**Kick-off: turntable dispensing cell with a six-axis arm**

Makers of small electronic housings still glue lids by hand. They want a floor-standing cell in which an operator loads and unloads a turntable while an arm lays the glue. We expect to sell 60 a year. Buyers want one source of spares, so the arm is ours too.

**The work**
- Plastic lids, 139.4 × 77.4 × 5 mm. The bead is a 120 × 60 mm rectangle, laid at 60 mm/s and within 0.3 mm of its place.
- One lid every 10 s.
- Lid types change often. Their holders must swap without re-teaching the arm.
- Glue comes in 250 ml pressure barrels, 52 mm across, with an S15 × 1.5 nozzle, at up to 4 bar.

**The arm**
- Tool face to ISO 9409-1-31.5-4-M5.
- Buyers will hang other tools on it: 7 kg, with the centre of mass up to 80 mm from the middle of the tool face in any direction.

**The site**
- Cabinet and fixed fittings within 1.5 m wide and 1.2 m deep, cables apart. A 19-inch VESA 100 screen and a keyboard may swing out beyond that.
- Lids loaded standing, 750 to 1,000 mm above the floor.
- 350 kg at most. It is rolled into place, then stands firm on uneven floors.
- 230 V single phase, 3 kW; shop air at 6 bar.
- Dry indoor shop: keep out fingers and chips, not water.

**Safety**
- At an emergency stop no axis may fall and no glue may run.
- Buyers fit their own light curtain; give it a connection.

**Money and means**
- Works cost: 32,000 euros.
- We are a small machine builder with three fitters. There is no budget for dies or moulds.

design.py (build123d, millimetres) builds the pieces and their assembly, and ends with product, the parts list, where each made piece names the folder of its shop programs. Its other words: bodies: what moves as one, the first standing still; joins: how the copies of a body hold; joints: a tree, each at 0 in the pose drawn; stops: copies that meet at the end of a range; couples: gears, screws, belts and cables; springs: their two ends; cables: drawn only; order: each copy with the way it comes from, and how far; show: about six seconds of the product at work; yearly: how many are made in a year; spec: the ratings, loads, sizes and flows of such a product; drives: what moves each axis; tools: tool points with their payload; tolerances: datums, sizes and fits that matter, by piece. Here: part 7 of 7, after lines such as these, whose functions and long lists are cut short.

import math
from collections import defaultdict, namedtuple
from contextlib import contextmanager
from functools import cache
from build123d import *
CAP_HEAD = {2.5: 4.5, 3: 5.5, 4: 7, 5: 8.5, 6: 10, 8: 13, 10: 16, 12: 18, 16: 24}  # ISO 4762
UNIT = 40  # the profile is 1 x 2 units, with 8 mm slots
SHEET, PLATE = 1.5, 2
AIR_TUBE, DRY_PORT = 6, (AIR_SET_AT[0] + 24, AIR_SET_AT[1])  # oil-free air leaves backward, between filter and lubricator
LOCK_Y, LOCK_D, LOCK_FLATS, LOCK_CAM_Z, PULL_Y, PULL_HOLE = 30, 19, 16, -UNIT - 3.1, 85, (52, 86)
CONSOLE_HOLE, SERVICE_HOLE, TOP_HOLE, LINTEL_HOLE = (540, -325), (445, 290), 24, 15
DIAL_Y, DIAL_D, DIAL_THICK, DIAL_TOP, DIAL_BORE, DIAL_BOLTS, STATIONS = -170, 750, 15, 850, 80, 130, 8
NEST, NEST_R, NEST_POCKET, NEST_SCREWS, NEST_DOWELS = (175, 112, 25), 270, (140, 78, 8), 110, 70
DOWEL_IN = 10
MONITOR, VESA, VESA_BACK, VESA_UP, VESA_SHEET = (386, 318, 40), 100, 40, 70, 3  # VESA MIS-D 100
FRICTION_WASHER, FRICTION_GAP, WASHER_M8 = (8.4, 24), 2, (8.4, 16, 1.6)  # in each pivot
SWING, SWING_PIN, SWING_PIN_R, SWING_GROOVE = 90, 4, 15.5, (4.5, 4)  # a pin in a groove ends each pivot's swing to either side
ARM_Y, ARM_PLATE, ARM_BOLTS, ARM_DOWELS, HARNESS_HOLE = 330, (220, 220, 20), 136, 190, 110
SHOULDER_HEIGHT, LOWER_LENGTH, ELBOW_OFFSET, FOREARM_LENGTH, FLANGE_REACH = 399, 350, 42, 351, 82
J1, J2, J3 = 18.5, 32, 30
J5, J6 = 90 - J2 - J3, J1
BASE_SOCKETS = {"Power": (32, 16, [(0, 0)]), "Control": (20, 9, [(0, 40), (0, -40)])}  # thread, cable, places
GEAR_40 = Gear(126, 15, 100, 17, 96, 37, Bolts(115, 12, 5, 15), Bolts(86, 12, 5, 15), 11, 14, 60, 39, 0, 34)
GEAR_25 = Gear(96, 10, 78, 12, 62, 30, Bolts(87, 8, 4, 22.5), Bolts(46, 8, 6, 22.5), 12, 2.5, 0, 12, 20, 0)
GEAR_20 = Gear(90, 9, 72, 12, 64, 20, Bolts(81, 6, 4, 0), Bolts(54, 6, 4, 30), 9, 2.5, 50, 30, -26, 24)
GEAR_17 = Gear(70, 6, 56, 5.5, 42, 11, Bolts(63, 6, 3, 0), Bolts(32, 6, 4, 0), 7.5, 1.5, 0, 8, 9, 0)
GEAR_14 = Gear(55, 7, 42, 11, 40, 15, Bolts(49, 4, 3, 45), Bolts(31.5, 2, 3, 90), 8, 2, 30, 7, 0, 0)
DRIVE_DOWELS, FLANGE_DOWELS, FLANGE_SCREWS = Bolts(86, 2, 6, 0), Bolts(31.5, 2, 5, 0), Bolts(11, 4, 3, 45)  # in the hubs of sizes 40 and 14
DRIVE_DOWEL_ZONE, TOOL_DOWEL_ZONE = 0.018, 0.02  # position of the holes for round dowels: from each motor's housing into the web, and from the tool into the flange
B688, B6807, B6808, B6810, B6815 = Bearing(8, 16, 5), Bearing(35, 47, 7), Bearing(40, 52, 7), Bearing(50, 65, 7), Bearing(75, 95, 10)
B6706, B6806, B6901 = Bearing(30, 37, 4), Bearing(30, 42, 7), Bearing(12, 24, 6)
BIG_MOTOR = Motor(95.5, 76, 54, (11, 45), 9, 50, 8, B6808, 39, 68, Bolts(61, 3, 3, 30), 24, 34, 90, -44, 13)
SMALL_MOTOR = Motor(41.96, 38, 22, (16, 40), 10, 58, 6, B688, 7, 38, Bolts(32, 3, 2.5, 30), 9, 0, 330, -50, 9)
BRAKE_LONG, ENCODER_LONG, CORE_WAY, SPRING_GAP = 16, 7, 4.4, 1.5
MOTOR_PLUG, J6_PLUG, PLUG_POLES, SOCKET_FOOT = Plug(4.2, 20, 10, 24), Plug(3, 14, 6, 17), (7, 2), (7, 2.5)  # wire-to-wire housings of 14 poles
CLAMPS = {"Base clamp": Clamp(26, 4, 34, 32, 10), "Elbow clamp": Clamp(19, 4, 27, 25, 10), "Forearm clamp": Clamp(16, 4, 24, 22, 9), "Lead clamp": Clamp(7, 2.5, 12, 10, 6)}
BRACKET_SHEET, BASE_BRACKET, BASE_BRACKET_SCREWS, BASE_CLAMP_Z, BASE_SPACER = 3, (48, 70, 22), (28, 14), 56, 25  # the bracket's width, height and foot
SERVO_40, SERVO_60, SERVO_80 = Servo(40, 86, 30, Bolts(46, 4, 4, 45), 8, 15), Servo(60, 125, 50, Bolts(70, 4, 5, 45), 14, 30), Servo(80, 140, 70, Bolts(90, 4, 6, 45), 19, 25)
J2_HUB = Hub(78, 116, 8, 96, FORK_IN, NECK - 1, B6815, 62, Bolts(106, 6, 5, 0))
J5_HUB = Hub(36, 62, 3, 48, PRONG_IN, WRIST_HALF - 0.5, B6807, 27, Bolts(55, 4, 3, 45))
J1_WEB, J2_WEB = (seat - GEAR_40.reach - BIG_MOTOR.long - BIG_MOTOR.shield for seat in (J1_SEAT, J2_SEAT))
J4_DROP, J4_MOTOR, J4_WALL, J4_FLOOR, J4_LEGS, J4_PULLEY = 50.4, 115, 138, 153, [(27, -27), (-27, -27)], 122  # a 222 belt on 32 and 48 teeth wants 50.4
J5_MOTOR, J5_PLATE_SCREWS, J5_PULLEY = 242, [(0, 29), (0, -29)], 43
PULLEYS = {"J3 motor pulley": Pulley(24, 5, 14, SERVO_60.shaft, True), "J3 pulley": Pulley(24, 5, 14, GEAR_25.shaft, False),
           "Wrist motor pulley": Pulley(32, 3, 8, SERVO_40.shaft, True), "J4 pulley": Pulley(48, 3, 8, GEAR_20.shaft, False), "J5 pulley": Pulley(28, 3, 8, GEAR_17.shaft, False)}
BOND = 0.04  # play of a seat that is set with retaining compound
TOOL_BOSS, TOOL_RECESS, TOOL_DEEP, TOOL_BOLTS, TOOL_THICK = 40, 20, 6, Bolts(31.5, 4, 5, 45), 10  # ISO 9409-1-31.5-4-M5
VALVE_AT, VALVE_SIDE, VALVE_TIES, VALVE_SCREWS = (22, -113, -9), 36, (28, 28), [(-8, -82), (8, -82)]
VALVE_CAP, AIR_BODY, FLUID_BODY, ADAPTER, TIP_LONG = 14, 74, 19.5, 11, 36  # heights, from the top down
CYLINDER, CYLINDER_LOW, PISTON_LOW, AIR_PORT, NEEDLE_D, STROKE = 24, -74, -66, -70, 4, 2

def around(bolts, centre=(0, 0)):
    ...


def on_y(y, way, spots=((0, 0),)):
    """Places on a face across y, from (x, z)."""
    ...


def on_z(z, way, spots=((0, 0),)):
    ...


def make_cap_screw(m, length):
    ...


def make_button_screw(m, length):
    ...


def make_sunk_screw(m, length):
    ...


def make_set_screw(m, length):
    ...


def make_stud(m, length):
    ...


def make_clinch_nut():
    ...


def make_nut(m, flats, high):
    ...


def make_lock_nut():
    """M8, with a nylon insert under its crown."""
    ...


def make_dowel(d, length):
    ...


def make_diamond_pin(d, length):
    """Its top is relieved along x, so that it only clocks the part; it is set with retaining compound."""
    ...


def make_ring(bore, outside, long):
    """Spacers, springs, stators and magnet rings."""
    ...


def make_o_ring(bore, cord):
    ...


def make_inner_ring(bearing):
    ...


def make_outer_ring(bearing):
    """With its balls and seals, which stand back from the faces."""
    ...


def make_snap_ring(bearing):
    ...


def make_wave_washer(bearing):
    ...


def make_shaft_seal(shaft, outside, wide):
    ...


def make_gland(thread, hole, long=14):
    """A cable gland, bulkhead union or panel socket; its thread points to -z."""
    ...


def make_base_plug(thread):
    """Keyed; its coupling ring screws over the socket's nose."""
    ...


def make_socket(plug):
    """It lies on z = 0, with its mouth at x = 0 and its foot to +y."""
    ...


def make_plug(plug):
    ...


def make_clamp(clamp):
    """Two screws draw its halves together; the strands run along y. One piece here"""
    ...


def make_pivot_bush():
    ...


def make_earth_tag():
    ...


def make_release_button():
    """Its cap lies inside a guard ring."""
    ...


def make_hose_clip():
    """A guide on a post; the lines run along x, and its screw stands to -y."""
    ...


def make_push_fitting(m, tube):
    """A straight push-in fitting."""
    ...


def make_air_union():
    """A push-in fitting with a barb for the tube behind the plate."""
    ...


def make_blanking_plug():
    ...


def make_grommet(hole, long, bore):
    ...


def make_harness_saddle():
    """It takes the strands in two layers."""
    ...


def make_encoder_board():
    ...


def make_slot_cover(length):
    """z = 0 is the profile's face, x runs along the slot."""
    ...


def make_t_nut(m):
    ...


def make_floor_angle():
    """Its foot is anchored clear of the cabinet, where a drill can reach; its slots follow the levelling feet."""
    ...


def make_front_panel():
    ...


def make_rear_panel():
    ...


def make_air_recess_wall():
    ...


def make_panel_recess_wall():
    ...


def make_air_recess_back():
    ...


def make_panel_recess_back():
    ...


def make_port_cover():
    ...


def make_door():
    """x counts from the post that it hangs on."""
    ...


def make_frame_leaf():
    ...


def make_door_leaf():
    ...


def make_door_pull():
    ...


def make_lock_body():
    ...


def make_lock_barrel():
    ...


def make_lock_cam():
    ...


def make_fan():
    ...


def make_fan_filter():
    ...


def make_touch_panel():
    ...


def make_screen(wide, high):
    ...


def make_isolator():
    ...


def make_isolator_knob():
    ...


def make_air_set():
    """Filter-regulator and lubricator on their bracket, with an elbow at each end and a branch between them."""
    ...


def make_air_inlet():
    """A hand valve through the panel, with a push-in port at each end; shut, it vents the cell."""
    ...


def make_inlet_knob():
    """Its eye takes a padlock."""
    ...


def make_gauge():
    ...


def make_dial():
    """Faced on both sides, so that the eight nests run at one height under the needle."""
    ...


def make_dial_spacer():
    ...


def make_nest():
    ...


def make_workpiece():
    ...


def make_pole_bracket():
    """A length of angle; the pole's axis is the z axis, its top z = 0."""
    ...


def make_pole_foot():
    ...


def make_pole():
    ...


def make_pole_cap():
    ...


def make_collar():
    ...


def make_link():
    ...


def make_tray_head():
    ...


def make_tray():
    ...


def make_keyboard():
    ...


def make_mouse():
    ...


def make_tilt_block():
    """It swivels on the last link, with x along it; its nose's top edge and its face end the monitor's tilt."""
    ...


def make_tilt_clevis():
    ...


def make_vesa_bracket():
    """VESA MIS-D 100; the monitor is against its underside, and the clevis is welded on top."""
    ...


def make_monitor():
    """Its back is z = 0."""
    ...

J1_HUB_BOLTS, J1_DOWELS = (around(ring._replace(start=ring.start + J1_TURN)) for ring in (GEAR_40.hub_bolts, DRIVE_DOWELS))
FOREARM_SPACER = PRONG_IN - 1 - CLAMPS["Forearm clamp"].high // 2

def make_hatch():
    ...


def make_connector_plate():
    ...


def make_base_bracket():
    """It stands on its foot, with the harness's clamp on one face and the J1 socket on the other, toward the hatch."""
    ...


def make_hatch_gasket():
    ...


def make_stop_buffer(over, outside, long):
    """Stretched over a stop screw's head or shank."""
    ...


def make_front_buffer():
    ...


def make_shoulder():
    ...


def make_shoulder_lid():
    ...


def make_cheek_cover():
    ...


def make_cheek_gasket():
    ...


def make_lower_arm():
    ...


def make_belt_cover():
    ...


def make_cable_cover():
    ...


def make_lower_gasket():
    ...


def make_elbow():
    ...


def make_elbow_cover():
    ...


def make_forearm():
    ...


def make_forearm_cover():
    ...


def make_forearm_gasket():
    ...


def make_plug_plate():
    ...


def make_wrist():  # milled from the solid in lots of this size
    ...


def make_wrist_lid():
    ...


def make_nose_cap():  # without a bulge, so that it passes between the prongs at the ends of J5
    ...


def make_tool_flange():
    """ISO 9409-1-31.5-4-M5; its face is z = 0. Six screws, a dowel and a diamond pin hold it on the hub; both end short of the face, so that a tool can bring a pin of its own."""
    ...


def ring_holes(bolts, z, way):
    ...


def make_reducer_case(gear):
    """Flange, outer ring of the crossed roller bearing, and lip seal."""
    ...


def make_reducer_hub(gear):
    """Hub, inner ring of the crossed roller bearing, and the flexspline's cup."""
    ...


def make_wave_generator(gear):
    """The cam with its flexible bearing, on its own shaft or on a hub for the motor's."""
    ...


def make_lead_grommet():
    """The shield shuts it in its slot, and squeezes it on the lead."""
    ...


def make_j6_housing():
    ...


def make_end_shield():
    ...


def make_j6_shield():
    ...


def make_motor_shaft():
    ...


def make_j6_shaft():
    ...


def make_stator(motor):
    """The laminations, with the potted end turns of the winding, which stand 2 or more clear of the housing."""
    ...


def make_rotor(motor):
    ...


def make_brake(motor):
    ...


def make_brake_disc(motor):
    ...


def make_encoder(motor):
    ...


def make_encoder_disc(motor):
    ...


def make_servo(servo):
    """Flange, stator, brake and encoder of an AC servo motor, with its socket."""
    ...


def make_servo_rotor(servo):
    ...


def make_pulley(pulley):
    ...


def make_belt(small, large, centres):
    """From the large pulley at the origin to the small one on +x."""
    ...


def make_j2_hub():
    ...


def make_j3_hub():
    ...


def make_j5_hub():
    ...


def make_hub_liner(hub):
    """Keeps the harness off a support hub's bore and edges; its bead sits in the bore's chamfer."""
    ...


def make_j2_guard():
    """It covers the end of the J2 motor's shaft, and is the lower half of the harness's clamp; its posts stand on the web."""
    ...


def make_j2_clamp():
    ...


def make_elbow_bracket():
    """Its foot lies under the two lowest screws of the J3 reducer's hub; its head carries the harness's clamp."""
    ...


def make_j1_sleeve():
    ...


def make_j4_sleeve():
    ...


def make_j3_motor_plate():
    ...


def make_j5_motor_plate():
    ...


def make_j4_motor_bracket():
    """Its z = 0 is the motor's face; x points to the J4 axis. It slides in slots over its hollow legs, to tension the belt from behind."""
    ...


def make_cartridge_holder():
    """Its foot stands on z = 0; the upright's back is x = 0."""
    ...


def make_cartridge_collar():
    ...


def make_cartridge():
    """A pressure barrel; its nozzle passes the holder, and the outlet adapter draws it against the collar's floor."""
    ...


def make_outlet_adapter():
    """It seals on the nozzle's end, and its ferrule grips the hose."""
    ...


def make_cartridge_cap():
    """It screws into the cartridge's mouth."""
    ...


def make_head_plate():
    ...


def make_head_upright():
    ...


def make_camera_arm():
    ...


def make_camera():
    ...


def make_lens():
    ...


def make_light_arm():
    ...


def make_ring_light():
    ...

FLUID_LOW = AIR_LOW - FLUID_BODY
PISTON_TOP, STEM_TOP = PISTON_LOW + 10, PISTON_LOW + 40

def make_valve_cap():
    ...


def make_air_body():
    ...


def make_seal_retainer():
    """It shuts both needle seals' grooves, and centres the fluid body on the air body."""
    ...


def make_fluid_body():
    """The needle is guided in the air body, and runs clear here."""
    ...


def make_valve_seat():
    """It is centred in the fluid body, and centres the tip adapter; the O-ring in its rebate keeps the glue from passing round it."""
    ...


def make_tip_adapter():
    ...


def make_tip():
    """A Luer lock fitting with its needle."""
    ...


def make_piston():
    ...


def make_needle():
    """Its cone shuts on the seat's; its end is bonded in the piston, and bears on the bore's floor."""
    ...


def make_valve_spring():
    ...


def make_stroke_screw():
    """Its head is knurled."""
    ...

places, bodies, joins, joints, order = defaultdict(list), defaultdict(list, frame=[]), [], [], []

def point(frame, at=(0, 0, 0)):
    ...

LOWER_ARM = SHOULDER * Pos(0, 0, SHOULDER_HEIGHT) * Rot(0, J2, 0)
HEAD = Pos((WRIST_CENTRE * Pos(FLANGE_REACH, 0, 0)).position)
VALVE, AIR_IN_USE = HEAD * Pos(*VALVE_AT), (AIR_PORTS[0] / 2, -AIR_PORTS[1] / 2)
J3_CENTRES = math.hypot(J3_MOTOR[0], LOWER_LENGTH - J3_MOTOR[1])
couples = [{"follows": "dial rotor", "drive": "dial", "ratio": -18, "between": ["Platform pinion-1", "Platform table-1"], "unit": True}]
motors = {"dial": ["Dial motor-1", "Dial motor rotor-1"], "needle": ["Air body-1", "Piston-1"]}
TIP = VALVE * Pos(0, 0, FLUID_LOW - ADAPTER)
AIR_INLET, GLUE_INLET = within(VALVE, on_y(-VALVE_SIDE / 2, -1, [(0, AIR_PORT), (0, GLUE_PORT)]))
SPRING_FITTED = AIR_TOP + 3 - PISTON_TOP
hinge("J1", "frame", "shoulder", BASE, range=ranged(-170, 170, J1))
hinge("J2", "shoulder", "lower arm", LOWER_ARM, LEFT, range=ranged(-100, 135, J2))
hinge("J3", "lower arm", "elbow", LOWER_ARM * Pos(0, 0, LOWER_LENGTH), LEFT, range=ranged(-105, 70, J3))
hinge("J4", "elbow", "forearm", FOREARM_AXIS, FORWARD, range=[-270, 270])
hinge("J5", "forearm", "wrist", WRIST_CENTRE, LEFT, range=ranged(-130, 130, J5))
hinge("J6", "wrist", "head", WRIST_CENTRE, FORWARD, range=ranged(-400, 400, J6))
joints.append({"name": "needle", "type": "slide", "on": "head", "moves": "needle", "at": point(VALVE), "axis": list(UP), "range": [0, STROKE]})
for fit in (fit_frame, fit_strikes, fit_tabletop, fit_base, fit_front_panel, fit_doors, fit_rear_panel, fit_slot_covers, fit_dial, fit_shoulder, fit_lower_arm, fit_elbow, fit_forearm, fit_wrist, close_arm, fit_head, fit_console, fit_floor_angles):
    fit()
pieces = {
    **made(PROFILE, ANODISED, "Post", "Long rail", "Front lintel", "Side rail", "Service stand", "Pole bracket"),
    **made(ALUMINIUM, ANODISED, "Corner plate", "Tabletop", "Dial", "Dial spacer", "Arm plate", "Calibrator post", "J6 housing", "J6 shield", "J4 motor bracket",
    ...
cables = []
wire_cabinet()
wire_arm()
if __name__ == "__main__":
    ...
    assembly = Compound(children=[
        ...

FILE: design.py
        *[at * make_stator(BIG_MOTOR) for at in places["Motor stator"]],  # Motor stator
        *[at * make_lead_grommet() for at in places["Lead grommet"]],  # Lead grommet
        *[at * make_motor_shaft() for at in places["Motor shaft"]],  # Motor shaft
        *[at * make_rotor(BIG_MOTOR) for at in places["Motor magnets"]],  # Motor magnets
        *[at * make_inner_ring(B6808) for at in places["Bearing 6808 inner"]],  # Bearing 6808 inner
        *[at * make_outer_ring(B6808) for at in places["Bearing 6808 outer"]],  # Bearing 6808 outer
        *[at * make_end_shield() for at in places["Motor shield"]],  # Motor shield
        *[at * make_wave_washer(B6808) for at in places["Motor wave washer"]],  # Motor wave washer
        *[at * make_ring(3.6, CORE_WAY - BOND, 9) for at in places["Core sleeve"]],  # Core sleeve
        *[at * make_brake(BIG_MOTOR) for at in places["Motor brake"]],  # Motor brake
        *[at * make_brake_disc(BIG_MOTOR) for at in places["Motor brake disc"]],  # Motor brake disc
        *[at * make_encoder(BIG_MOTOR) for at in places["Motor encoder"]],  # Motor encoder
        *[at * make_encoder_disc(BIG_MOTOR) for at in places["Motor encoder disc"]],  # Motor encoder disc
        *[at * make_reducer_case(GEAR_40) for at in places["J1 reducer case"]],  # J1 reducer case
        *[at * make_reducer_hub(GEAR_40) for at in places["J1 reducer hub"]],  # J1 reducer hub
        *[at * make_wave_generator(GEAR_40) for at in places["J1 reducer wave generator"]],  # J1 reducer wave generator
        *[at * make_j1_sleeve() for at in places["J1 sleeve"]],  # J1 sleeve
        *[at * make_connector_plate() for at in places["Connector plate"]],  # Connector plate
        *[at * make_base_bracket() for at in places["Base bracket"]],  # Base bracket
        *[at * make_clamp(CLAMPS["Base clamp"]) for at in places["Base clamp"]],  # Base clamp
        *[at * make_ring(4.3, 8, BASE_SPACER) for at in places["Spacer 25"]],  # Spacer 25
        *[at * make_socket(MOTOR_PLUG) for at in places["Motor socket"]],  # Motor socket
        *[at * make_plug(MOTOR_PLUG) for at in places["Motor plug"]],  # Motor plug
        *[at * make_gland(*BASE_SOCKETS["Power"][:2]) for at in places["Power socket"]],  # Power socket
        *[at * make_nut(BASE_SOCKETS["Power"][0], 38, 5) for at in places["Socket nut"]],  # Socket nut
        *[at * make_gland(*BASE_SOCKETS["Control"][:2]) for at in places["Control socket"]],  # Control socket
        *[at * make_base_plug(BASE_SOCKETS["Power"][0]) for at in places["Power plug"]],  # Power plug
        *[at * make_base_plug(BASE_SOCKETS["Control"][0]) for at in places["Control plug"]],  # Control plug
        *[at * make_grommet(LINTEL_HOLE, UNIT, 12) for at in places["Lintel bush"]],  # Lintel bush
        *[at * make_front_panel() for at in places["Front panel"]],  # Front panel
        *[at * make_air_recess_wall() for at in places["Air recess wall"]],  # Air recess wall
        *[at * make_air_recess_back() for at in places["Air recess back"]],  # Air recess back
        *[at * make_panel_recess_wall() for at in places["Panel recess wall"]],  # Panel recess wall
        *[at * make_panel_recess_back() for at in places["Panel recess back"]],  # Panel recess back
        *[at * make_grommet(10, PLATE, AIR_TUBE + 0.2) for at in places["Grommet"]],  # Grommet
        *[at * make_air_set() for at in places["Air set"]],  # Air set
        *[at * make_gauge() for at in places["Gauge"]],  # Gauge
        *[at * make_touch_panel() for at in places["Touch panel"]],  # Touch panel
        *[at * make_screen(131, 95) for at in places["Touch screen"]],  # Touch screen
        *[at * make_isolator() for at in places["Isolator"]],  # Isolator
        *[at * make_isolator_knob() for at in places["Isolator knob"]],  # Isolator knob
        *[at * make_port_cover() for at in places["Port cover"]],  # Port cover
        *[at * make_gland(12, 7) for at in places["Guard socket"]],  # Guard socket
        *[at * make_gland(20, 6) for at in places["USB socket"]],  # USB socket
        *[at * make_door() for at in places["Door"]],  # Door
        *[at * make_frame_leaf() for at in places["Frame leaf"]],  # Frame leaf
        *[at * make_door_leaf() for at in places["Door leaf"]],  # Door leaf
        *[at * make_door_pull() for at in places["Door pull"]],  # Door pull
        *[at * make_lock_body() for at in places["Lock body"]],  # Lock body
        *[at * make_lock_barrel() for at in places["Lock barrel"]],  # Lock barrel
        *[at * make_nut(LOCK_D, 22, 4) for at in places["Lock nut"]],  # Lock nut
        *[at * make_lock_cam() for at in places["Lock cam"]],  # Lock cam
        *[at * make_ring(4.3, 12, 1) for at in places["Cam washer"]],  # Cam washer
        *[at * make_rear_panel() for at in places["Rear panel"]],  # Rear panel
        *[at * make_fan() for at in places["Fan"]],  # Fan
        *[at * make_fan_filter() for at in places["Fan filter"]],  # Fan filter
        *[at * make_gland(20, 11) for at in places["Mains gland"]],  # Mains gland
        *[at * make_air_inlet() for at in places["Air inlet"]],  # Air inlet
        *[at * make_inlet_knob() for at in places["Air inlet knob"]],  # Air inlet knob
        *[at * make_dial_spacer() for at in places["Dial spacer"]],  # Dial spacer
        *[at * make_dial() for at in places["Dial"]],  # Dial
        *[at * make_diamond_pin(6, 20) for at in places["Nest diamond pin"]],  # Nest diamond pin
        *[at * make_diamond_pin(6, 20) for at in places["Drive diamond pin"]],  # Drive diamond pin
        *[at * make_diamond_pin(5, 12) for at in places["Flange diamond pin"]],  # Flange diamond pin
        *[at * make_nest() for at in places["Nest"]],  # Nest
        *[at * make_workpiece() for at in places["Workpiece"]],  # Workpiece
        *[at * make_shoulder() for at in places["Shoulder"]],  # Shoulder
        *[at * make_shoulder_lid() for at in places["Shoulder lid"]],  # Shoulder lid
        *[at * make_stop_buffer(16, 24, 18) for at in places["J2 buffer"]],  # J2 buffer
        *[at * make_lower_arm() for at in places["Lower arm"]],  # Lower arm
        *[at * make_front_buffer() for at in places["J2 front buffer"]],  # J2 front buffer
        *[at * make_reducer_case(GEAR_40) for at in places["J2 reducer case"]],  # J2 reducer case
        *[at * make_reducer_hub(GEAR_40) for at in places["J2 reducer hub"]],  # J2 reducer hub
        *[at * make_wave_generator(GEAR_40) for at in places["J2 reducer wave generator"]],  # J2 reducer wave generator
        *[at * make_j2_hub() for at in places["J2 hub"]],  # J2 hub
        *[at * make_hub_liner(J2_HUB) for at in places["J2 hub liner"]],  # J2 hub liner
        *[at * make_j2_guard() for at in places["J2 guard"]],  # J2 guard
        *[at * make_j2_clamp() for at in places["J2 clamp"]],  # J2 clamp
        *[at * make_inner_ring(B6815) for at in places["Bearing 6815 inner"]],  # Bearing 6815 inner
        *[at * make_outer_ring(B6815) for at in places["Bearing 6815 outer"]],  # Bearing 6815 outer
        *[at * make_snap_ring(B6815) for at in places["J2 snap ring"]],  # J2 snap ring
        *[at * make_harness_saddle() for at in places["Harness saddle"]],  # Harness saddle
        *[at * make_elbow() for at in places["Elbow"]],  # Elbow
        *[at * make_shaft_seal(GEAR_20.flange, 100, 6) for at in places["J4 seal"]],  # J4 seal
        *[at * make_stop_buffer(CAP_HEAD[6], 14, 6) for at in places["J3 buffer"]],  # J3 buffer
        *[at * make_reducer_case(GEAR_25) for at in places["J3 reducer case"]],  # J3 reducer case
        *[at * make_reducer_hub(GEAR_25) for at in places["J3 reducer hub"]],  # J3 reducer hub
        *[at * make_wave_generator(GEAR_25) for at in places["J3 reducer wave generator"]],  # J3 reducer wave generator
        *[at * make_inner_ring(B6901) for at in places["J3 reducer bearing 6901 inner"]],  # J3 reducer bearing 6901 inner
        *[at * make_outer_ring(B6901) for at in places["J3 reducer bearing 6901 outer"]],  # J3 reducer bearing 6901 outer
        *[at * make_pulley(PULLEYS["J3 pulley"]) for at in places["J3 pulley"]],  # J3 pulley
        *[at * make_j3_hub() for at in places["J3 hub"]],  # J3 hub
        *[at * make_elbow_bracket() for at in places["Elbow bracket"]],  # Elbow bracket
        *[at * make_clamp(CLAMPS["Elbow clamp"]) for at in places["Elbow clamp"]],  # Elbow clamp
        *[at * make_inner_ring(B6810) for at in places["Bearing 6810 inner"]],  # Bearing 6810 inner
        *[at * make_outer_ring(B6810) for at in places["Bearing 6810 outer"]],  # Bearing 6810 outer
        *[at * make_snap_ring(B6810) for at in places["J3 snap ring"]],  # J3 snap ring
        *[at * make_j3_motor_plate() for at in places["J3 motor plate"]],  # J3 motor plate
        *[at * make_servo(SERVO_60) for at in places["J3 motor"]],  # J3 motor
        *[at * make_servo_rotor(SERVO_60) for at in places["J3 motor rotor"]],  # J3 motor rotor
        *[at * make_pulley(PULLEYS["J3 motor pulley"]) for at in places["J3 motor pulley"]],  # J3 motor pulley
        *[at * make_belt(PULLEYS["J3 motor pulley"], PULLEYS["J3 pulley"], J3_CENTRES) for at in places["J3 belt"]],  # J3 belt
        *[at * make_j4_motor_bracket() for at in places["J4 motor bracket"]],  # J4 motor bracket
        *[at * make_servo(SERVO_40) for at in places["Wrist motor"]],  # Wrist motor
        *[at * make_servo_rotor(SERVO_40) for at in places["Wrist motor rotor"]],  # Wrist motor rotor
        *[at * make_pulley(PULLEYS["Wrist motor pulley"]) for at in places["Wrist motor pulley"]],  # Wrist motor pulley
        *[at * make_reducer_case(GEAR_20) for at in places["J4 reducer case"]],  # J4 reducer case
        *[at * make_reducer_hub(GEAR_20) for at in places["J4 reducer hub"]],  # J4 reducer hub
        *[at * make_wave_generator(GEAR_20) for at in places["J4 reducer wave generator"]],  # J4 reducer wave generator
        *[at * make_inner_ring(B6806) for at in places["J4 reducer bearing 6806 inner"]],  # J4 reducer bearing 6806 inner
        *[at * make_outer_ring(B6806) for at in places["J4 reducer bearing 6806 outer"]],  # J4 reducer bearing 6806 outer
        *[at * make_inner_ring(B6706) for at in places["J4 reducer bearing 6706 inner"]],  # J4 reducer bearing 6706 inner
        *[at * make_outer_ring(B6706) for at in places["J4 reducer bearing 6706 outer"]],  # J4 reducer bearing 6706 outer
        *[at * make_j4_sleeve() for at in places["J4 sleeve"]],  # J4 sleeve
        *[at * make_pulley(PULLEYS["J4 pulley"]) for at in places["J4 pulley"]],  # J4 pulley
        *[at * make_forearm() for at in places["Forearm"]],  # Forearm
        *[at * make_clamp(CLAMPS["Forearm clamp"]) for at in places["Forearm clamp"]],  # Forearm clamp
        *[at * make_ring(4.3, 8, FOREARM_SPACER) for at in places["Spacer 18"]],  # Spacer 18
        *[at * make_belt(PULLEYS["Wrist motor pulley"], PULLEYS["J4 pulley"], J4_DROP) for at in places["J4 belt"]],  # J4 belt
        *[at * make_wrist() for at in places["Wrist"]],  # Wrist
        *[at * make_reducer_case(GEAR_17) for at in places["J5 reducer case"]],  # J5 reducer case
        *[at * make_reducer_hub(GEAR_17) for at in places["J5 reducer hub"]],  # J5 reducer hub
        *[at * make_wave_generator(GEAR_17) for at in places["J5 reducer wave generator"]],  # J5 reducer wave generator
        *[at * make_inner_ring(B688) for at in places["J5 reducer bearing 688 inner"]],  # J5 reducer bearing 688 inner
        *[at * make_outer_ring(B688) for at in places["J5 reducer bearing 688 outer"]],  # J5 reducer bearing 688 outer
        *[at * make_j5_hub() for at in places["J5 hub"]],  # J5 hub
        *[at * make_hub_liner(J5_HUB) for at in places["Hub liner"]],  # Hub liner
        *[at * make_socket(J6_PLUG) for at in places["J6 socket"]],  # J6 socket
        *[at * make_plug(J6_PLUG) for at in places["J6 plug"]],  # J6 plug
        *[at * make_clamp(CLAMPS["Lead clamp"]) for at in places["Lead clamp"]],  # Lead clamp
        *[at * make_inner_ring(B6807) for at in places["Bearing 6807 inner"]],  # Bearing 6807 inner
        *[at * make_outer_ring(B6807) for at in places["Bearing 6807 outer"]],  # Bearing 6807 outer
        *[at * make_j5_motor_plate() for at in places["J5 motor plate"]],  # J5 motor plate
        *[at * make_pulley(PULLEYS["J5 pulley"]) for at in places["J5 pulley"]],  # J5 pulley
        *[at * make_belt(PULLEYS["Wrist motor pulley"], PULLEYS["J5 pulley"], FOREARM_LENGTH - J5_MOTOR) for at in places["J5 belt"]],  # J5 belt
        *[at * make_j6_housing() for at in places["J6 housing"]],  # J6 housing
        *[at * make_earth_tag() for at in places["Earth tag"]],  # Earth tag
        *[at * make_stator(SMALL_MOTOR) for at in places["J6 stator"]],  # J6 stator
        *[at * make_j6_shaft() for at in places["J6 shaft"]],  # J6 shaft
        *[at * make_rotor(SMALL_MOTOR) for at in places["J6 magnets"]],  # J6 magnets
        *[at * make_inner_ring(B688) for at in places["Bearing 688 inner"]],  # Bearing 688 inner
        *[at * make_outer_ring(B688) for at in places["Bearing 688 outer"]],  # Bearing 688 outer
        *[at * make_j6_shield() for at in places["J6 shield"]],  # J6 shield
        *[at * make_wave_washer(B688) for at in places["J6 wave washer"]],  # J6 wave washer
        *[at * make_brake(SMALL_MOTOR) for at in places["J6 brake"]],  # J6 brake
        *[at * make_brake_disc(SMALL_MOTOR) for at in places["J6 brake disc"]],  # J6 brake disc
        *[at * make_encoder(SMALL_MOTOR) for at in places["J6 encoder"]],  # J6 encoder
        *[at * make_encoder_disc(SMALL_MOTOR) for at in places["J6 encoder disc"]],  # J6 encoder disc
        *[at * make_reducer_case(GEAR_14) for at in places["J6 reducer case"]],  # J6 reducer case
        *[at * make_reducer_hub(GEAR_14) for at in places["J6 reducer hub"]],  # J6 reducer hub
        *[at * make_wave_generator(GEAR_14) for at in places["J6 reducer wave generator"]],  # J6 reducer wave generator
        *[at * make_nose_cap() for at in places["Nose cap"]],  # Nose cap
        *[at * make_tool_flange() for at in places["Tool flange"]],  # Tool flange
        *[at * make_hatch() for at in places["Hatch"]],  # Hatch
        *[at * make_release_button() for at in places["Release button"]],  # Release button
        *[at * make_encoder_board() for at in places["Encoder board"]],  # Encoder board
        *[at * make_hatch_gasket() for at in places["Hatch gasket"]],  # Hatch gasket
        *[at * make_cheek_gasket() for at in places["Cheek gasket"]],  # Cheek gasket
        *[at * make_cheek_cover() for at in places["Cheek cover"]],  # Cheek cover
        *[at * make_lower_gasket() for at in places["Lower gasket"]],  # Lower gasket
        *[at * make_belt_cover() for at in places["Belt cover"]],  # Belt cover
        *[at * make_cable_cover() for at in places["Cable cover"]],  # Cable cover
        *[at * make_elbow_cover() for at in places["Elbow cover"]],  # Elbow cover
        *[at * make_cartridge_holder() for at in places["Cartridge holder"]],  # Cartridge holder
        *[at * make_cartridge_collar() for at in places["Cartridge collar"]],  # Cartridge collar
        *[at * make_cartridge() for at in places["Glue cartridge"]],  # Glue cartridge
        *[at * make_outlet_adapter() for at in places["Outlet adapter"]],  # Outlet adapter
        *[at * make_cartridge_cap() for at in places["Cartridge cap"]],  # Cartridge cap
        *[at * make_forearm_gasket() for at in places["Forearm gasket"]],  # Forearm gasket
        *[at * make_forearm_cover() for at in places["Forearm cover"]],  # Forearm cover
        *[at * make_plug_plate() for at in places["Plug plate"]],  # Plug plate
        *[at * make_gland(12, 7, 4) for at in places["Signal socket"]],  # Signal socket
        *[at * make_gland(12, 7, 4) for at in places["Shielded socket"]],  # Shielded socket
        *[at * make_air_union() for at in places["Air union"]],  # Air union
        *[at * make_blanking_plug() for at in places["Blanking plug"]],  # Blanking plug
        *[at * make_hose_clip() for at in places["Hose clip"]],  # Hose clip
        *[at * make_wrist_lid() for at in places["Wrist lid"]],  # Wrist lid
        *[at * make_head_upright() for at in places["Head upright"]],  # Head upright
        *[at * make_head_plate() for at in places["Head plate"]],  # Head plate
        *[at * make_air_body() for at in places["Air body"]],  # Air body
        *[at * make_o_ring(4, 1.5) for at in places["Needle O-ring"]],  # Needle O-ring
        *[at * make_seal_retainer() for at in places["Seal retainer"]],  # Seal retainer
        *[at * make_fluid_body() for at in places["Fluid body"]],  # Fluid body
        *[at * make_tip_adapter() for at in places["Tip adapter"]],  # Tip adapter
        *[at * make_valve_seat() for at in places["Valve seat"]],  # Valve seat
        *[at * make_o_ring(11, 1.5) for at in places["Rebate O-ring"]],  # Rebate O-ring
        *[at * make_o_ring(14, 1.5) for at in places["Seat O-ring"]],  # Seat O-ring
        *[at * make_piston() for at in places["Piston"]],  # Piston
        *[at * make_needle() for at in places["Needle"]],  # Needle
        *[at * make_o_ring(20, 2) for at in places["Piston O-ring"]],  # Piston O-ring
        *[at * make_valve_spring() for at in places["Valve spring"]],  # Valve spring
        *[at * make_valve_cap() for at in places["Valve cap"]],  # Valve cap
        *[at * make_stroke_screw() for at in places["Stroke screw"]],  # Stroke screw
        *[at * make_tip() for at in places["Dispensing tip"]],  # Dispensing tip
        *[at * make_push_fitting(5, 4) for at in places["Air fitting"]],  # Air fitting
        *[at * make_push_fitting(6, 4) for at in places["Glue fitting"]],  # Glue fitting
        *[at * make_camera_arm() for at in places["Camera arm"]],  # Camera arm
        *[at * make_light_arm() for at in places["Light arm"]],  # Light arm
        *[at * make_ring_light() for at in places["Ring light"]],  # Ring light
        *[at * make_camera() for at in places["Camera"]],  # Camera
        *[at * make_lens() for at in places["Lens"]],  # Lens
        *[at * make_pole_bracket() for at in places["Pole bracket"]],  # Pole bracket
        *[at * make_pole_foot() for at in places["Pole foot"]],  # Pole foot
        *[at * make_pole() for at in places["Pole"]],  # Pole
        *[at * make_collar() for at in places["Collar"]],  # Collar
        *[at * make_link() for at in places["Link"]],  # Link
        *[at * make_pivot_bush() for at in places["Pivot bush"]],  # Pivot bush
        *[at * make_ring(*FRICTION_WASHER, FRICTION_GAP) for at in places["Friction washer"]],  # Friction washer
        *[at * make_tray_head() for at in places["Tray head"]],  # Tray head
        *[at * make_tray() for at in places["Tray"]],  # Tray
        *[at * make_pole_cap() for at in places["Pole cap"]],  # Pole cap
        *[at * make_cap_screw(6, 50) for at in places["Pole screw"]],  # Pole screw
        *[at * make_vesa_bracket() for at in places["VESA bracket"]],  # VESA bracket
        *[at * make_tilt_block() for at in places["Tilt block"]],  # Tilt block
        *[at * make_tilt_clevis() for at in places["Tilt clevis"]],  # Tilt clevis
        *[at * make_monitor() for at in places["Monitor"]],  # Monitor
        *[at * make_screen(MONITOR[0] - 37, MONITOR[1] - 37) for at in places["Monitor screen"]],  # Monitor screen
        *[at * make_keyboard() for at in places["Keyboard"]],  # Keyboard
        *[at * make_mouse() for at in places["Mouse"]],  # Mouse
        *[at * make_floor_angle() for at in places["Floor angle"]],  # Floor angle
        *[at * make_button_screw(3, 6) for at in places["Button screw M3x6"]],  # Button screw M3x6
        *[at * make_button_screw(4, 6) for at in places["Button screw M4x6"]],  # Button screw M4x6
        *[at * make_button_screw(4, 8) for at in places["Button screw M4x8"]],  # Button screw M4x8
        *[at * make_button_screw(4, 10) for at in places["Button screw M4x10"]],  # Button screw M4x10
        *[at * make_button_screw(4, 20) for at in places["Button screw M4x20"]],  # Button screw M4x20
        *[at * make_button_screw(5, 8) for at in places["Button screw M5x8"]],  # Button screw M5x8
        *[at * make_button_screw(5, 10) for at in places["Button screw M5x10"]],  # Button screw M5x10
        *[at * make_button_screw(5, 12) for at in places["Button screw M5x12"]],  # Button screw M5x12
        *[at * make_cap_screw(2.5, 16) for at in places["Cap screw M2.5x16"]],  # Cap screw M2.5x16
        *[at * make_cap_screw(2.5, 30) for at in places["Cap screw M2.5x30"]],  # Cap screw M2.5x30
        *[at * make_cap_screw(3, 8) for at in places["Cap screw M3x8"]],  # Cap screw M3x8
        *[at * make_cap_screw(3, 10) for at in places["Cap screw M3x10"]],  # Cap screw M3x10
        *[at * make_cap_screw(3, 12) for at in places["Cap screw M3x12"]],  # Cap screw M3x12
        *[at * make_cap_screw(3, 14) for at in places["Cap screw M3x14"]],  # Cap screw M3x14
        *[at * make_cap_screw(3, 20) for at in places["Cap screw M3x20"]],  # Cap screw M3x20
        *[at * make_cap_screw(3, 30) for at in places["Cap screw M3x30"]],  # Cap screw M3x30
        *[at * make_cap_screw(3, 35) for at in places["Cap screw M3x35"]],  # Cap screw M3x35
        *[at * make_cap_screw(4, 8) for at in places["Cap screw M4x8"]],  # Cap screw M4x8
        *[at * make_cap_screw(4, 10) for at in places["Cap screw M4x10"]],  # Cap screw M4x10
        *[at * make_cap_screw(4, 12) for at in places["Cap screw M4x12"]],  # Cap screw M4x12
        *[at * make_cap_screw(4, 16) for at in places["Cap screw M4x16"]],  # Cap screw M4x16
        *[at * make_cap_screw(4, 20) for at in places["Cap screw M4x20"]],  # Cap screw M4x20
        *[at * make_cap_screw(4, 30) for at in places["Cap screw M4x30"]],  # Cap screw M4x30
        *[at * make_cap_screw(4, 35) for at in places["Cap screw M4x35"]],  # Cap screw M4x35
        *[at * make_cap_screw(4, 50) for at in places["Cap screw M4x50"]],  # Cap screw M4x50
        *[at * make_cap_screw(4, 60) for at in places["Cap screw M4x60"]],  # Cap screw M4x60
        *[at * make_cap_screw(5, 10) for at in places["Cap screw M5x10"]],  # Cap screw M5x10
        *[at * make_cap_screw(5, 12) for at in places["Cap screw M5x12"]],  # Cap screw M5x12
        *[at * make_cap_screw(5, 16) for at in places["Cap screw M5x16"]],  # Cap screw M5x16
        *[at * make_cap_screw(5, 20) for at in places["Cap screw M5x20"]],  # Cap screw M5x20
        *[at * make_cap_screw(5, 25) for at in places["Cap screw M5x25"]],  # Cap screw M5x25
        *[at * make_cap_screw(5, 75) for at in places["Cap screw M5x75"]],  # Cap screw M5x75
        *[at * make_cap_screw(6, 10) for at in places["Cap screw M6x10"]],  # Cap screw M6x10
        *[at * make_cap_screw(6, 16) for at in places["Cap screw M6x16"]],  # Cap screw M6x16
        *[at * make_cap_screw(6, 20) for at in places["Cap screw M6x20"]],  # Cap screw M6x20
        *[at * make_cap_screw(6, 25) for at in places["Cap screw M6x25"]],  # Cap screw M6x25
        *[at * make_cap_screw(8, 8) for at in places["Cap screw M8x8"]],  # Cap screw M8x8
        *[at * make_cap_screw(8, 12) for at in places["Cap screw M8x12"]],  # Cap screw M8x12
        *[at * make_cap_screw(8, 14) for at in places["Cap screw M8x14"]],  # Cap screw M8x14
        *[at * make_cap_screw(8, 16) for at in places["Cap screw M8x16"]],  # Cap screw M8x16
        *[at * make_cap_screw(8, 20) for at in places["Cap screw M8x20"]],  # Cap screw M8x20
        *[at * make_cap_screw(8, 25) for at in places["Cap screw M8x25"]],  # Cap screw M8x25
        *[at * make_cap_screw(8, 30) for at in places["Cap screw M8x30"]],  # Cap screw M8x30
        *[at * make_cap_screw(8, 40) for at in places["Cap screw M8x40"]],  # Cap screw M8x40
        *[at * make_cap_screw(8, 65) for at in places["Cap screw M8x65"]],  # Cap screw M8x65
        *[at * make_cap_screw(8, 120) for at in places["Cap screw M8x120"]],  # Cap screw M8x120
        *[at * make_cap_screw(10, 16) for at in places["Cap screw M10x16"]],  # Cap screw M10x16
        *[at * make_cap_screw(12, 50) for at in places["Cap screw M12x50"]],  # Cap screw M12x50
        *[at * make_cap_screw(16, 45) for at in places["Cap screw M16x45"]],  # Cap screw M16x45
        *[at * make_clinch_nut() for at in places["Clinch nut M4"]],  # Clinch nut M4
        *[at * make_dowel(SWING_PIN, 12) for at in places["Dowel 4x12"]],  # Dowel 4x12
        *[at * make_dowel(5, 10) for at in places["Dowel 5x10"]],  # Dowel 5x10
        *[at * make_dowel(5, 12) for at in places["Dowel 5x12"]],  # Dowel 5x12
        *[at * make_dowel(6, 20) for at in places["Dowel 6x20"]],  # Dowel 6x20
        *[at * make_dowel(6, 30) for at in places["Dowel 6x30"]],  # Dowel 6x30
        *[at * make_dowel(8, 40) for at in places["Dowel 8x40"]],  # Dowel 8x40
        *[at * make_nut(5, 8, 4.7) for at in places["Nut M5"]],  # Nut M5

        *[at * make_lock_nut() for at in places["Lock nut M8"]],  # Lock nut M8
        *[at * make_set_screw(3, 8) for at in places["Set screw M3x8"]],  # Set screw M3x8
        *[at * make_slot_cover(138) for at in places["Slot cover 138"]],  # Slot cover 138
        *[at * make_slot_cover(226) for at in places["Slot cover 226"]],  # Slot cover 226
        *[at * make_slot_cover(530) for at in places["Slot cover 530"]],  # Slot cover 530
        *[at * make_slot_cover(610) for at in places["Slot cover 610"]],  # Slot cover 610
        *[at * make_slot_cover(707) for at in places["Slot cover 707"]],  # Slot cover 707
        *[at * make_slot_cover(820) for at in places["Slot cover 820"]],  # Slot cover 820
        *[at * make_slot_cover(1040) for at in places["Slot cover 1040"]],  # Slot cover 1040
        *[at * make_stud(5, 12) for at in places["Stud M5x12"]],  # Stud M5x12
        *[at * make_sunk_screw(3, 10) for at in places["Sunk screw M3x10"]],  # Sunk screw M3x10
        *[at * make_sunk_screw(4, 10) for at in places["Sunk screw M4x10"]],  # Sunk screw M4x10
        *[at * make_sunk_screw(5, 12) for at in places["Sunk screw M5x12"]],  # Sunk screw M5x12
        *[at * make_sunk_screw(8, 25) for at in places["Sunk screw M8x25"]],  # Sunk screw M8x25
        *[at * make_t_nut(5) for at in places["T-nut M5"]],  # T-nut M5
        *[at * make_t_nut(8) for at in places["T-nut M8"]],  # T-nut M8
        *[at * make_nut(6, 10, 3) for at in places["Thin nut M6"]],  # Thin nut M6
        *[at * make_nut(8, 13, 4) for at in places["Thin nut M8"]],  # Thin nut M8
        *[at * make_nut(12, 18, 6) for at in places["Thin nut M12x1"]],  # Thin nut M12x1
        *[at * make_nut(12, 18, 6) for at in places["Thin nut M12x1.5"]],  # Thin nut M12x1.5
        *[at * make_nut(16, 24, 8) for at in places["Thin nut M16"]],  # Thin nut M16
        *[at * make_nut(20, 30, 10) for at in places["Thin nut M20x1.5"]],  # Thin nut M20x1.5
        *[at * make_ring(4.3, 9, 0.8) for at in places["Washer M4"]],  # Washer M4
        *[at * make_ring(5.3, 10, 1) for at in places["Washer M5"]],  # Washer M5
        *[at * make_ring(*WASHER_M8) for at in places["Washer M8"]],  # Washer M8
    ])

RATINGS = {"J1": (137, 333, 288), "J2": (170, 430, 240), "J3": (75, 110, 300), "J4": (17, 39, 400), "J5": (16, 37, 405), "J6": (7, 16, 600), "dial": (38, 110, 180), "needle": (220, 260, 100)}  # rated, peak, speed; the needle at 5 and 6 bar
TIP_DROP = -(VALVE_AT[2] + FLUID_LOW - ADAPTER - TIP_LONG)
BEAD_Z, BEAD = DIAL_TOP + NEST[2] - NEST_POCKET[2] + 6, [(60, -30), (60, 30), (-60, 30), (-60, -30), (60, -30)]


def needle_at(x, y, lift=0):
    """The joints' moves that bring the upright needle over this point of the right-hand nest."""
    x, y = NEST_R + x - VALVE_AT[0], ARM_Y - DIAL_Y - y + VALVE_AT[1]
    out, up = math.hypot(x, y), BEAD_Z + lift + TIP_DROP + FLANGE_REACH - LOWER_ARM.position.Z
    span, fore = math.hypot(out, up), math.hypot(FOREARM_LENGTH, ELBOW_OFFSET)
    j1 = math.degrees(math.atan2(x, y))
    j2 = math.degrees(math.atan2(out, up) - math.acos((LOWER_LENGTH ** 2 + span ** 2 - fore ** 2) / (2 * LOWER_LENGTH * span)))
    j3 = 90 + math.degrees(math.atan2(ELBOW_OFFSET, FOREARM_LENGTH) - math.acos((LOWER_LENGTH ** 2 + fore ** 2 - span ** 2) / (2 * LOWER_LENGTH * fore)))
    return {joint: round(angle, 2) for joint, angle in (("J1", j1 - J1), ("J2", j2 - J2), ("J3", j3 - J3), ("J4", 0), ("J5", 90 - j2 - j3 - J5), ("J6", j1 - J6))}


def dowel_holes(zone, spots, *spigots):
    """Reamed holes that lie within this zone; spigots: a point on the skin of each register that is held with them."""
    features = [{"at": point(at, (0, 0, -DOWEL_IN / 2)), "size": "H7"} for at in spots] + [{"at": list(at)} for at in spigots]
    return {"features": [{**feature, "position": zone} for feature in features]}


tolerances = {"Motor housing": dowel_holes(DRIVE_DOWEL_ZONE, ring_holes(DRIVE_DOWELS, -BIG_MOTOR.long, -1)),
              "Motor shield": dowel_holes(DRIVE_DOWEL_ZONE, ring_holes(DRIVE_DOWELS, -BIG_MOTOR.long, 1)),
              "Base": dowel_holes(DRIVE_DOWEL_ZONE, on_z(J1_WEB, 1, J1_DOWELS)),
              "Lower arm": dowel_holes(DRIVE_DOWEL_ZONE, on_y(J2_WEB, 1, around(DRIVE_DOWELS))),
              "Tool flange": dowel_holes(TOOL_DOWEL_ZONE, ring_holes(FLANGE_DOWELS, 0, 1), (0, TOOL_RECESS / 2, -2)),
              "Head plate": dowel_holes(TOOL_DOWEL_ZONE, on_z(0, 1, [(0, FLANGE_DOWELS.circle / 2)]), (0, TOOL_RECESS / 2 - 0.02, 2))}

product = {
    "name": "Turntable dispensing cell with a six-axis arm",
    "yearly": 60,
    "pieces": pieces,
    "bodies": dict(bodies),
    "joins": joins,
    "joints": joints,
    "stops": [{"joint": "needle", "at": 0, "between": ["Needle-1", "Valve seat-1"]}, {"joint": "needle", "at": STROKE, "between": ["Piston-1", "Stroke screw-1"]}],
    "couples": couples,
    "springs": [{"copy": "Valve spring-1", "from": ["needle", point(VALVE, (0, 0, PISTON_TOP))], "to": ["head", point(VALVE, (0, 0, PISTON_TOP + SPRING_FITTED))]}],
    "drives": [{"joint": joint, "by": motors[joint], "rated": rated, "peak": peak, "speed": speed, "brake": joint != "needle"} for joint, (rated, peak, speed) in RATINGS.items()],
    "tools": [{"on": "Tool flange-1", "at": point(HEAD), "payload_kg": 7}],
    "tolerances": tolerances,
    "cables": cables,
    "order": order,
    "show": [{"move": {"dial": 360 / STATIONS, "J1": -45, "J2": -25, "J3": -10, "J4": 40, "J5": 20, "J6": -60}, "seconds": 1.2},
             {"move": needle_at(*BEAD[0], 40), "seconds": 1.2},
             {"move": {**needle_at(*BEAD[0]), "needle": STROKE}, "seconds": 0.4},
             *[{"move": needle_at(*corner), "seconds": 0.5, "steady": True} for corner in BEAD[1:]],
             {"move": {**needle_at(*BEAD[0], 50), "needle": 0}, "seconds": 0.4},
             {"move": {"dial": 720 / STATIONS, **{joint: 0 for joint in needle_at(0, 0)}}, "seconds": 1}],
    "spec": {"grams": 300000,
             "volts": 230, "watts": 3000,
             "flows": [{"of": "glue", "bar": 4, "in": point(GLUE_INLET, (0, 0, -8)), "out": point(TIP, (0, 0, -10)), "open": {"needle": STROKE}, "shut": {"needle": 0}, "bore": 1}]},
}
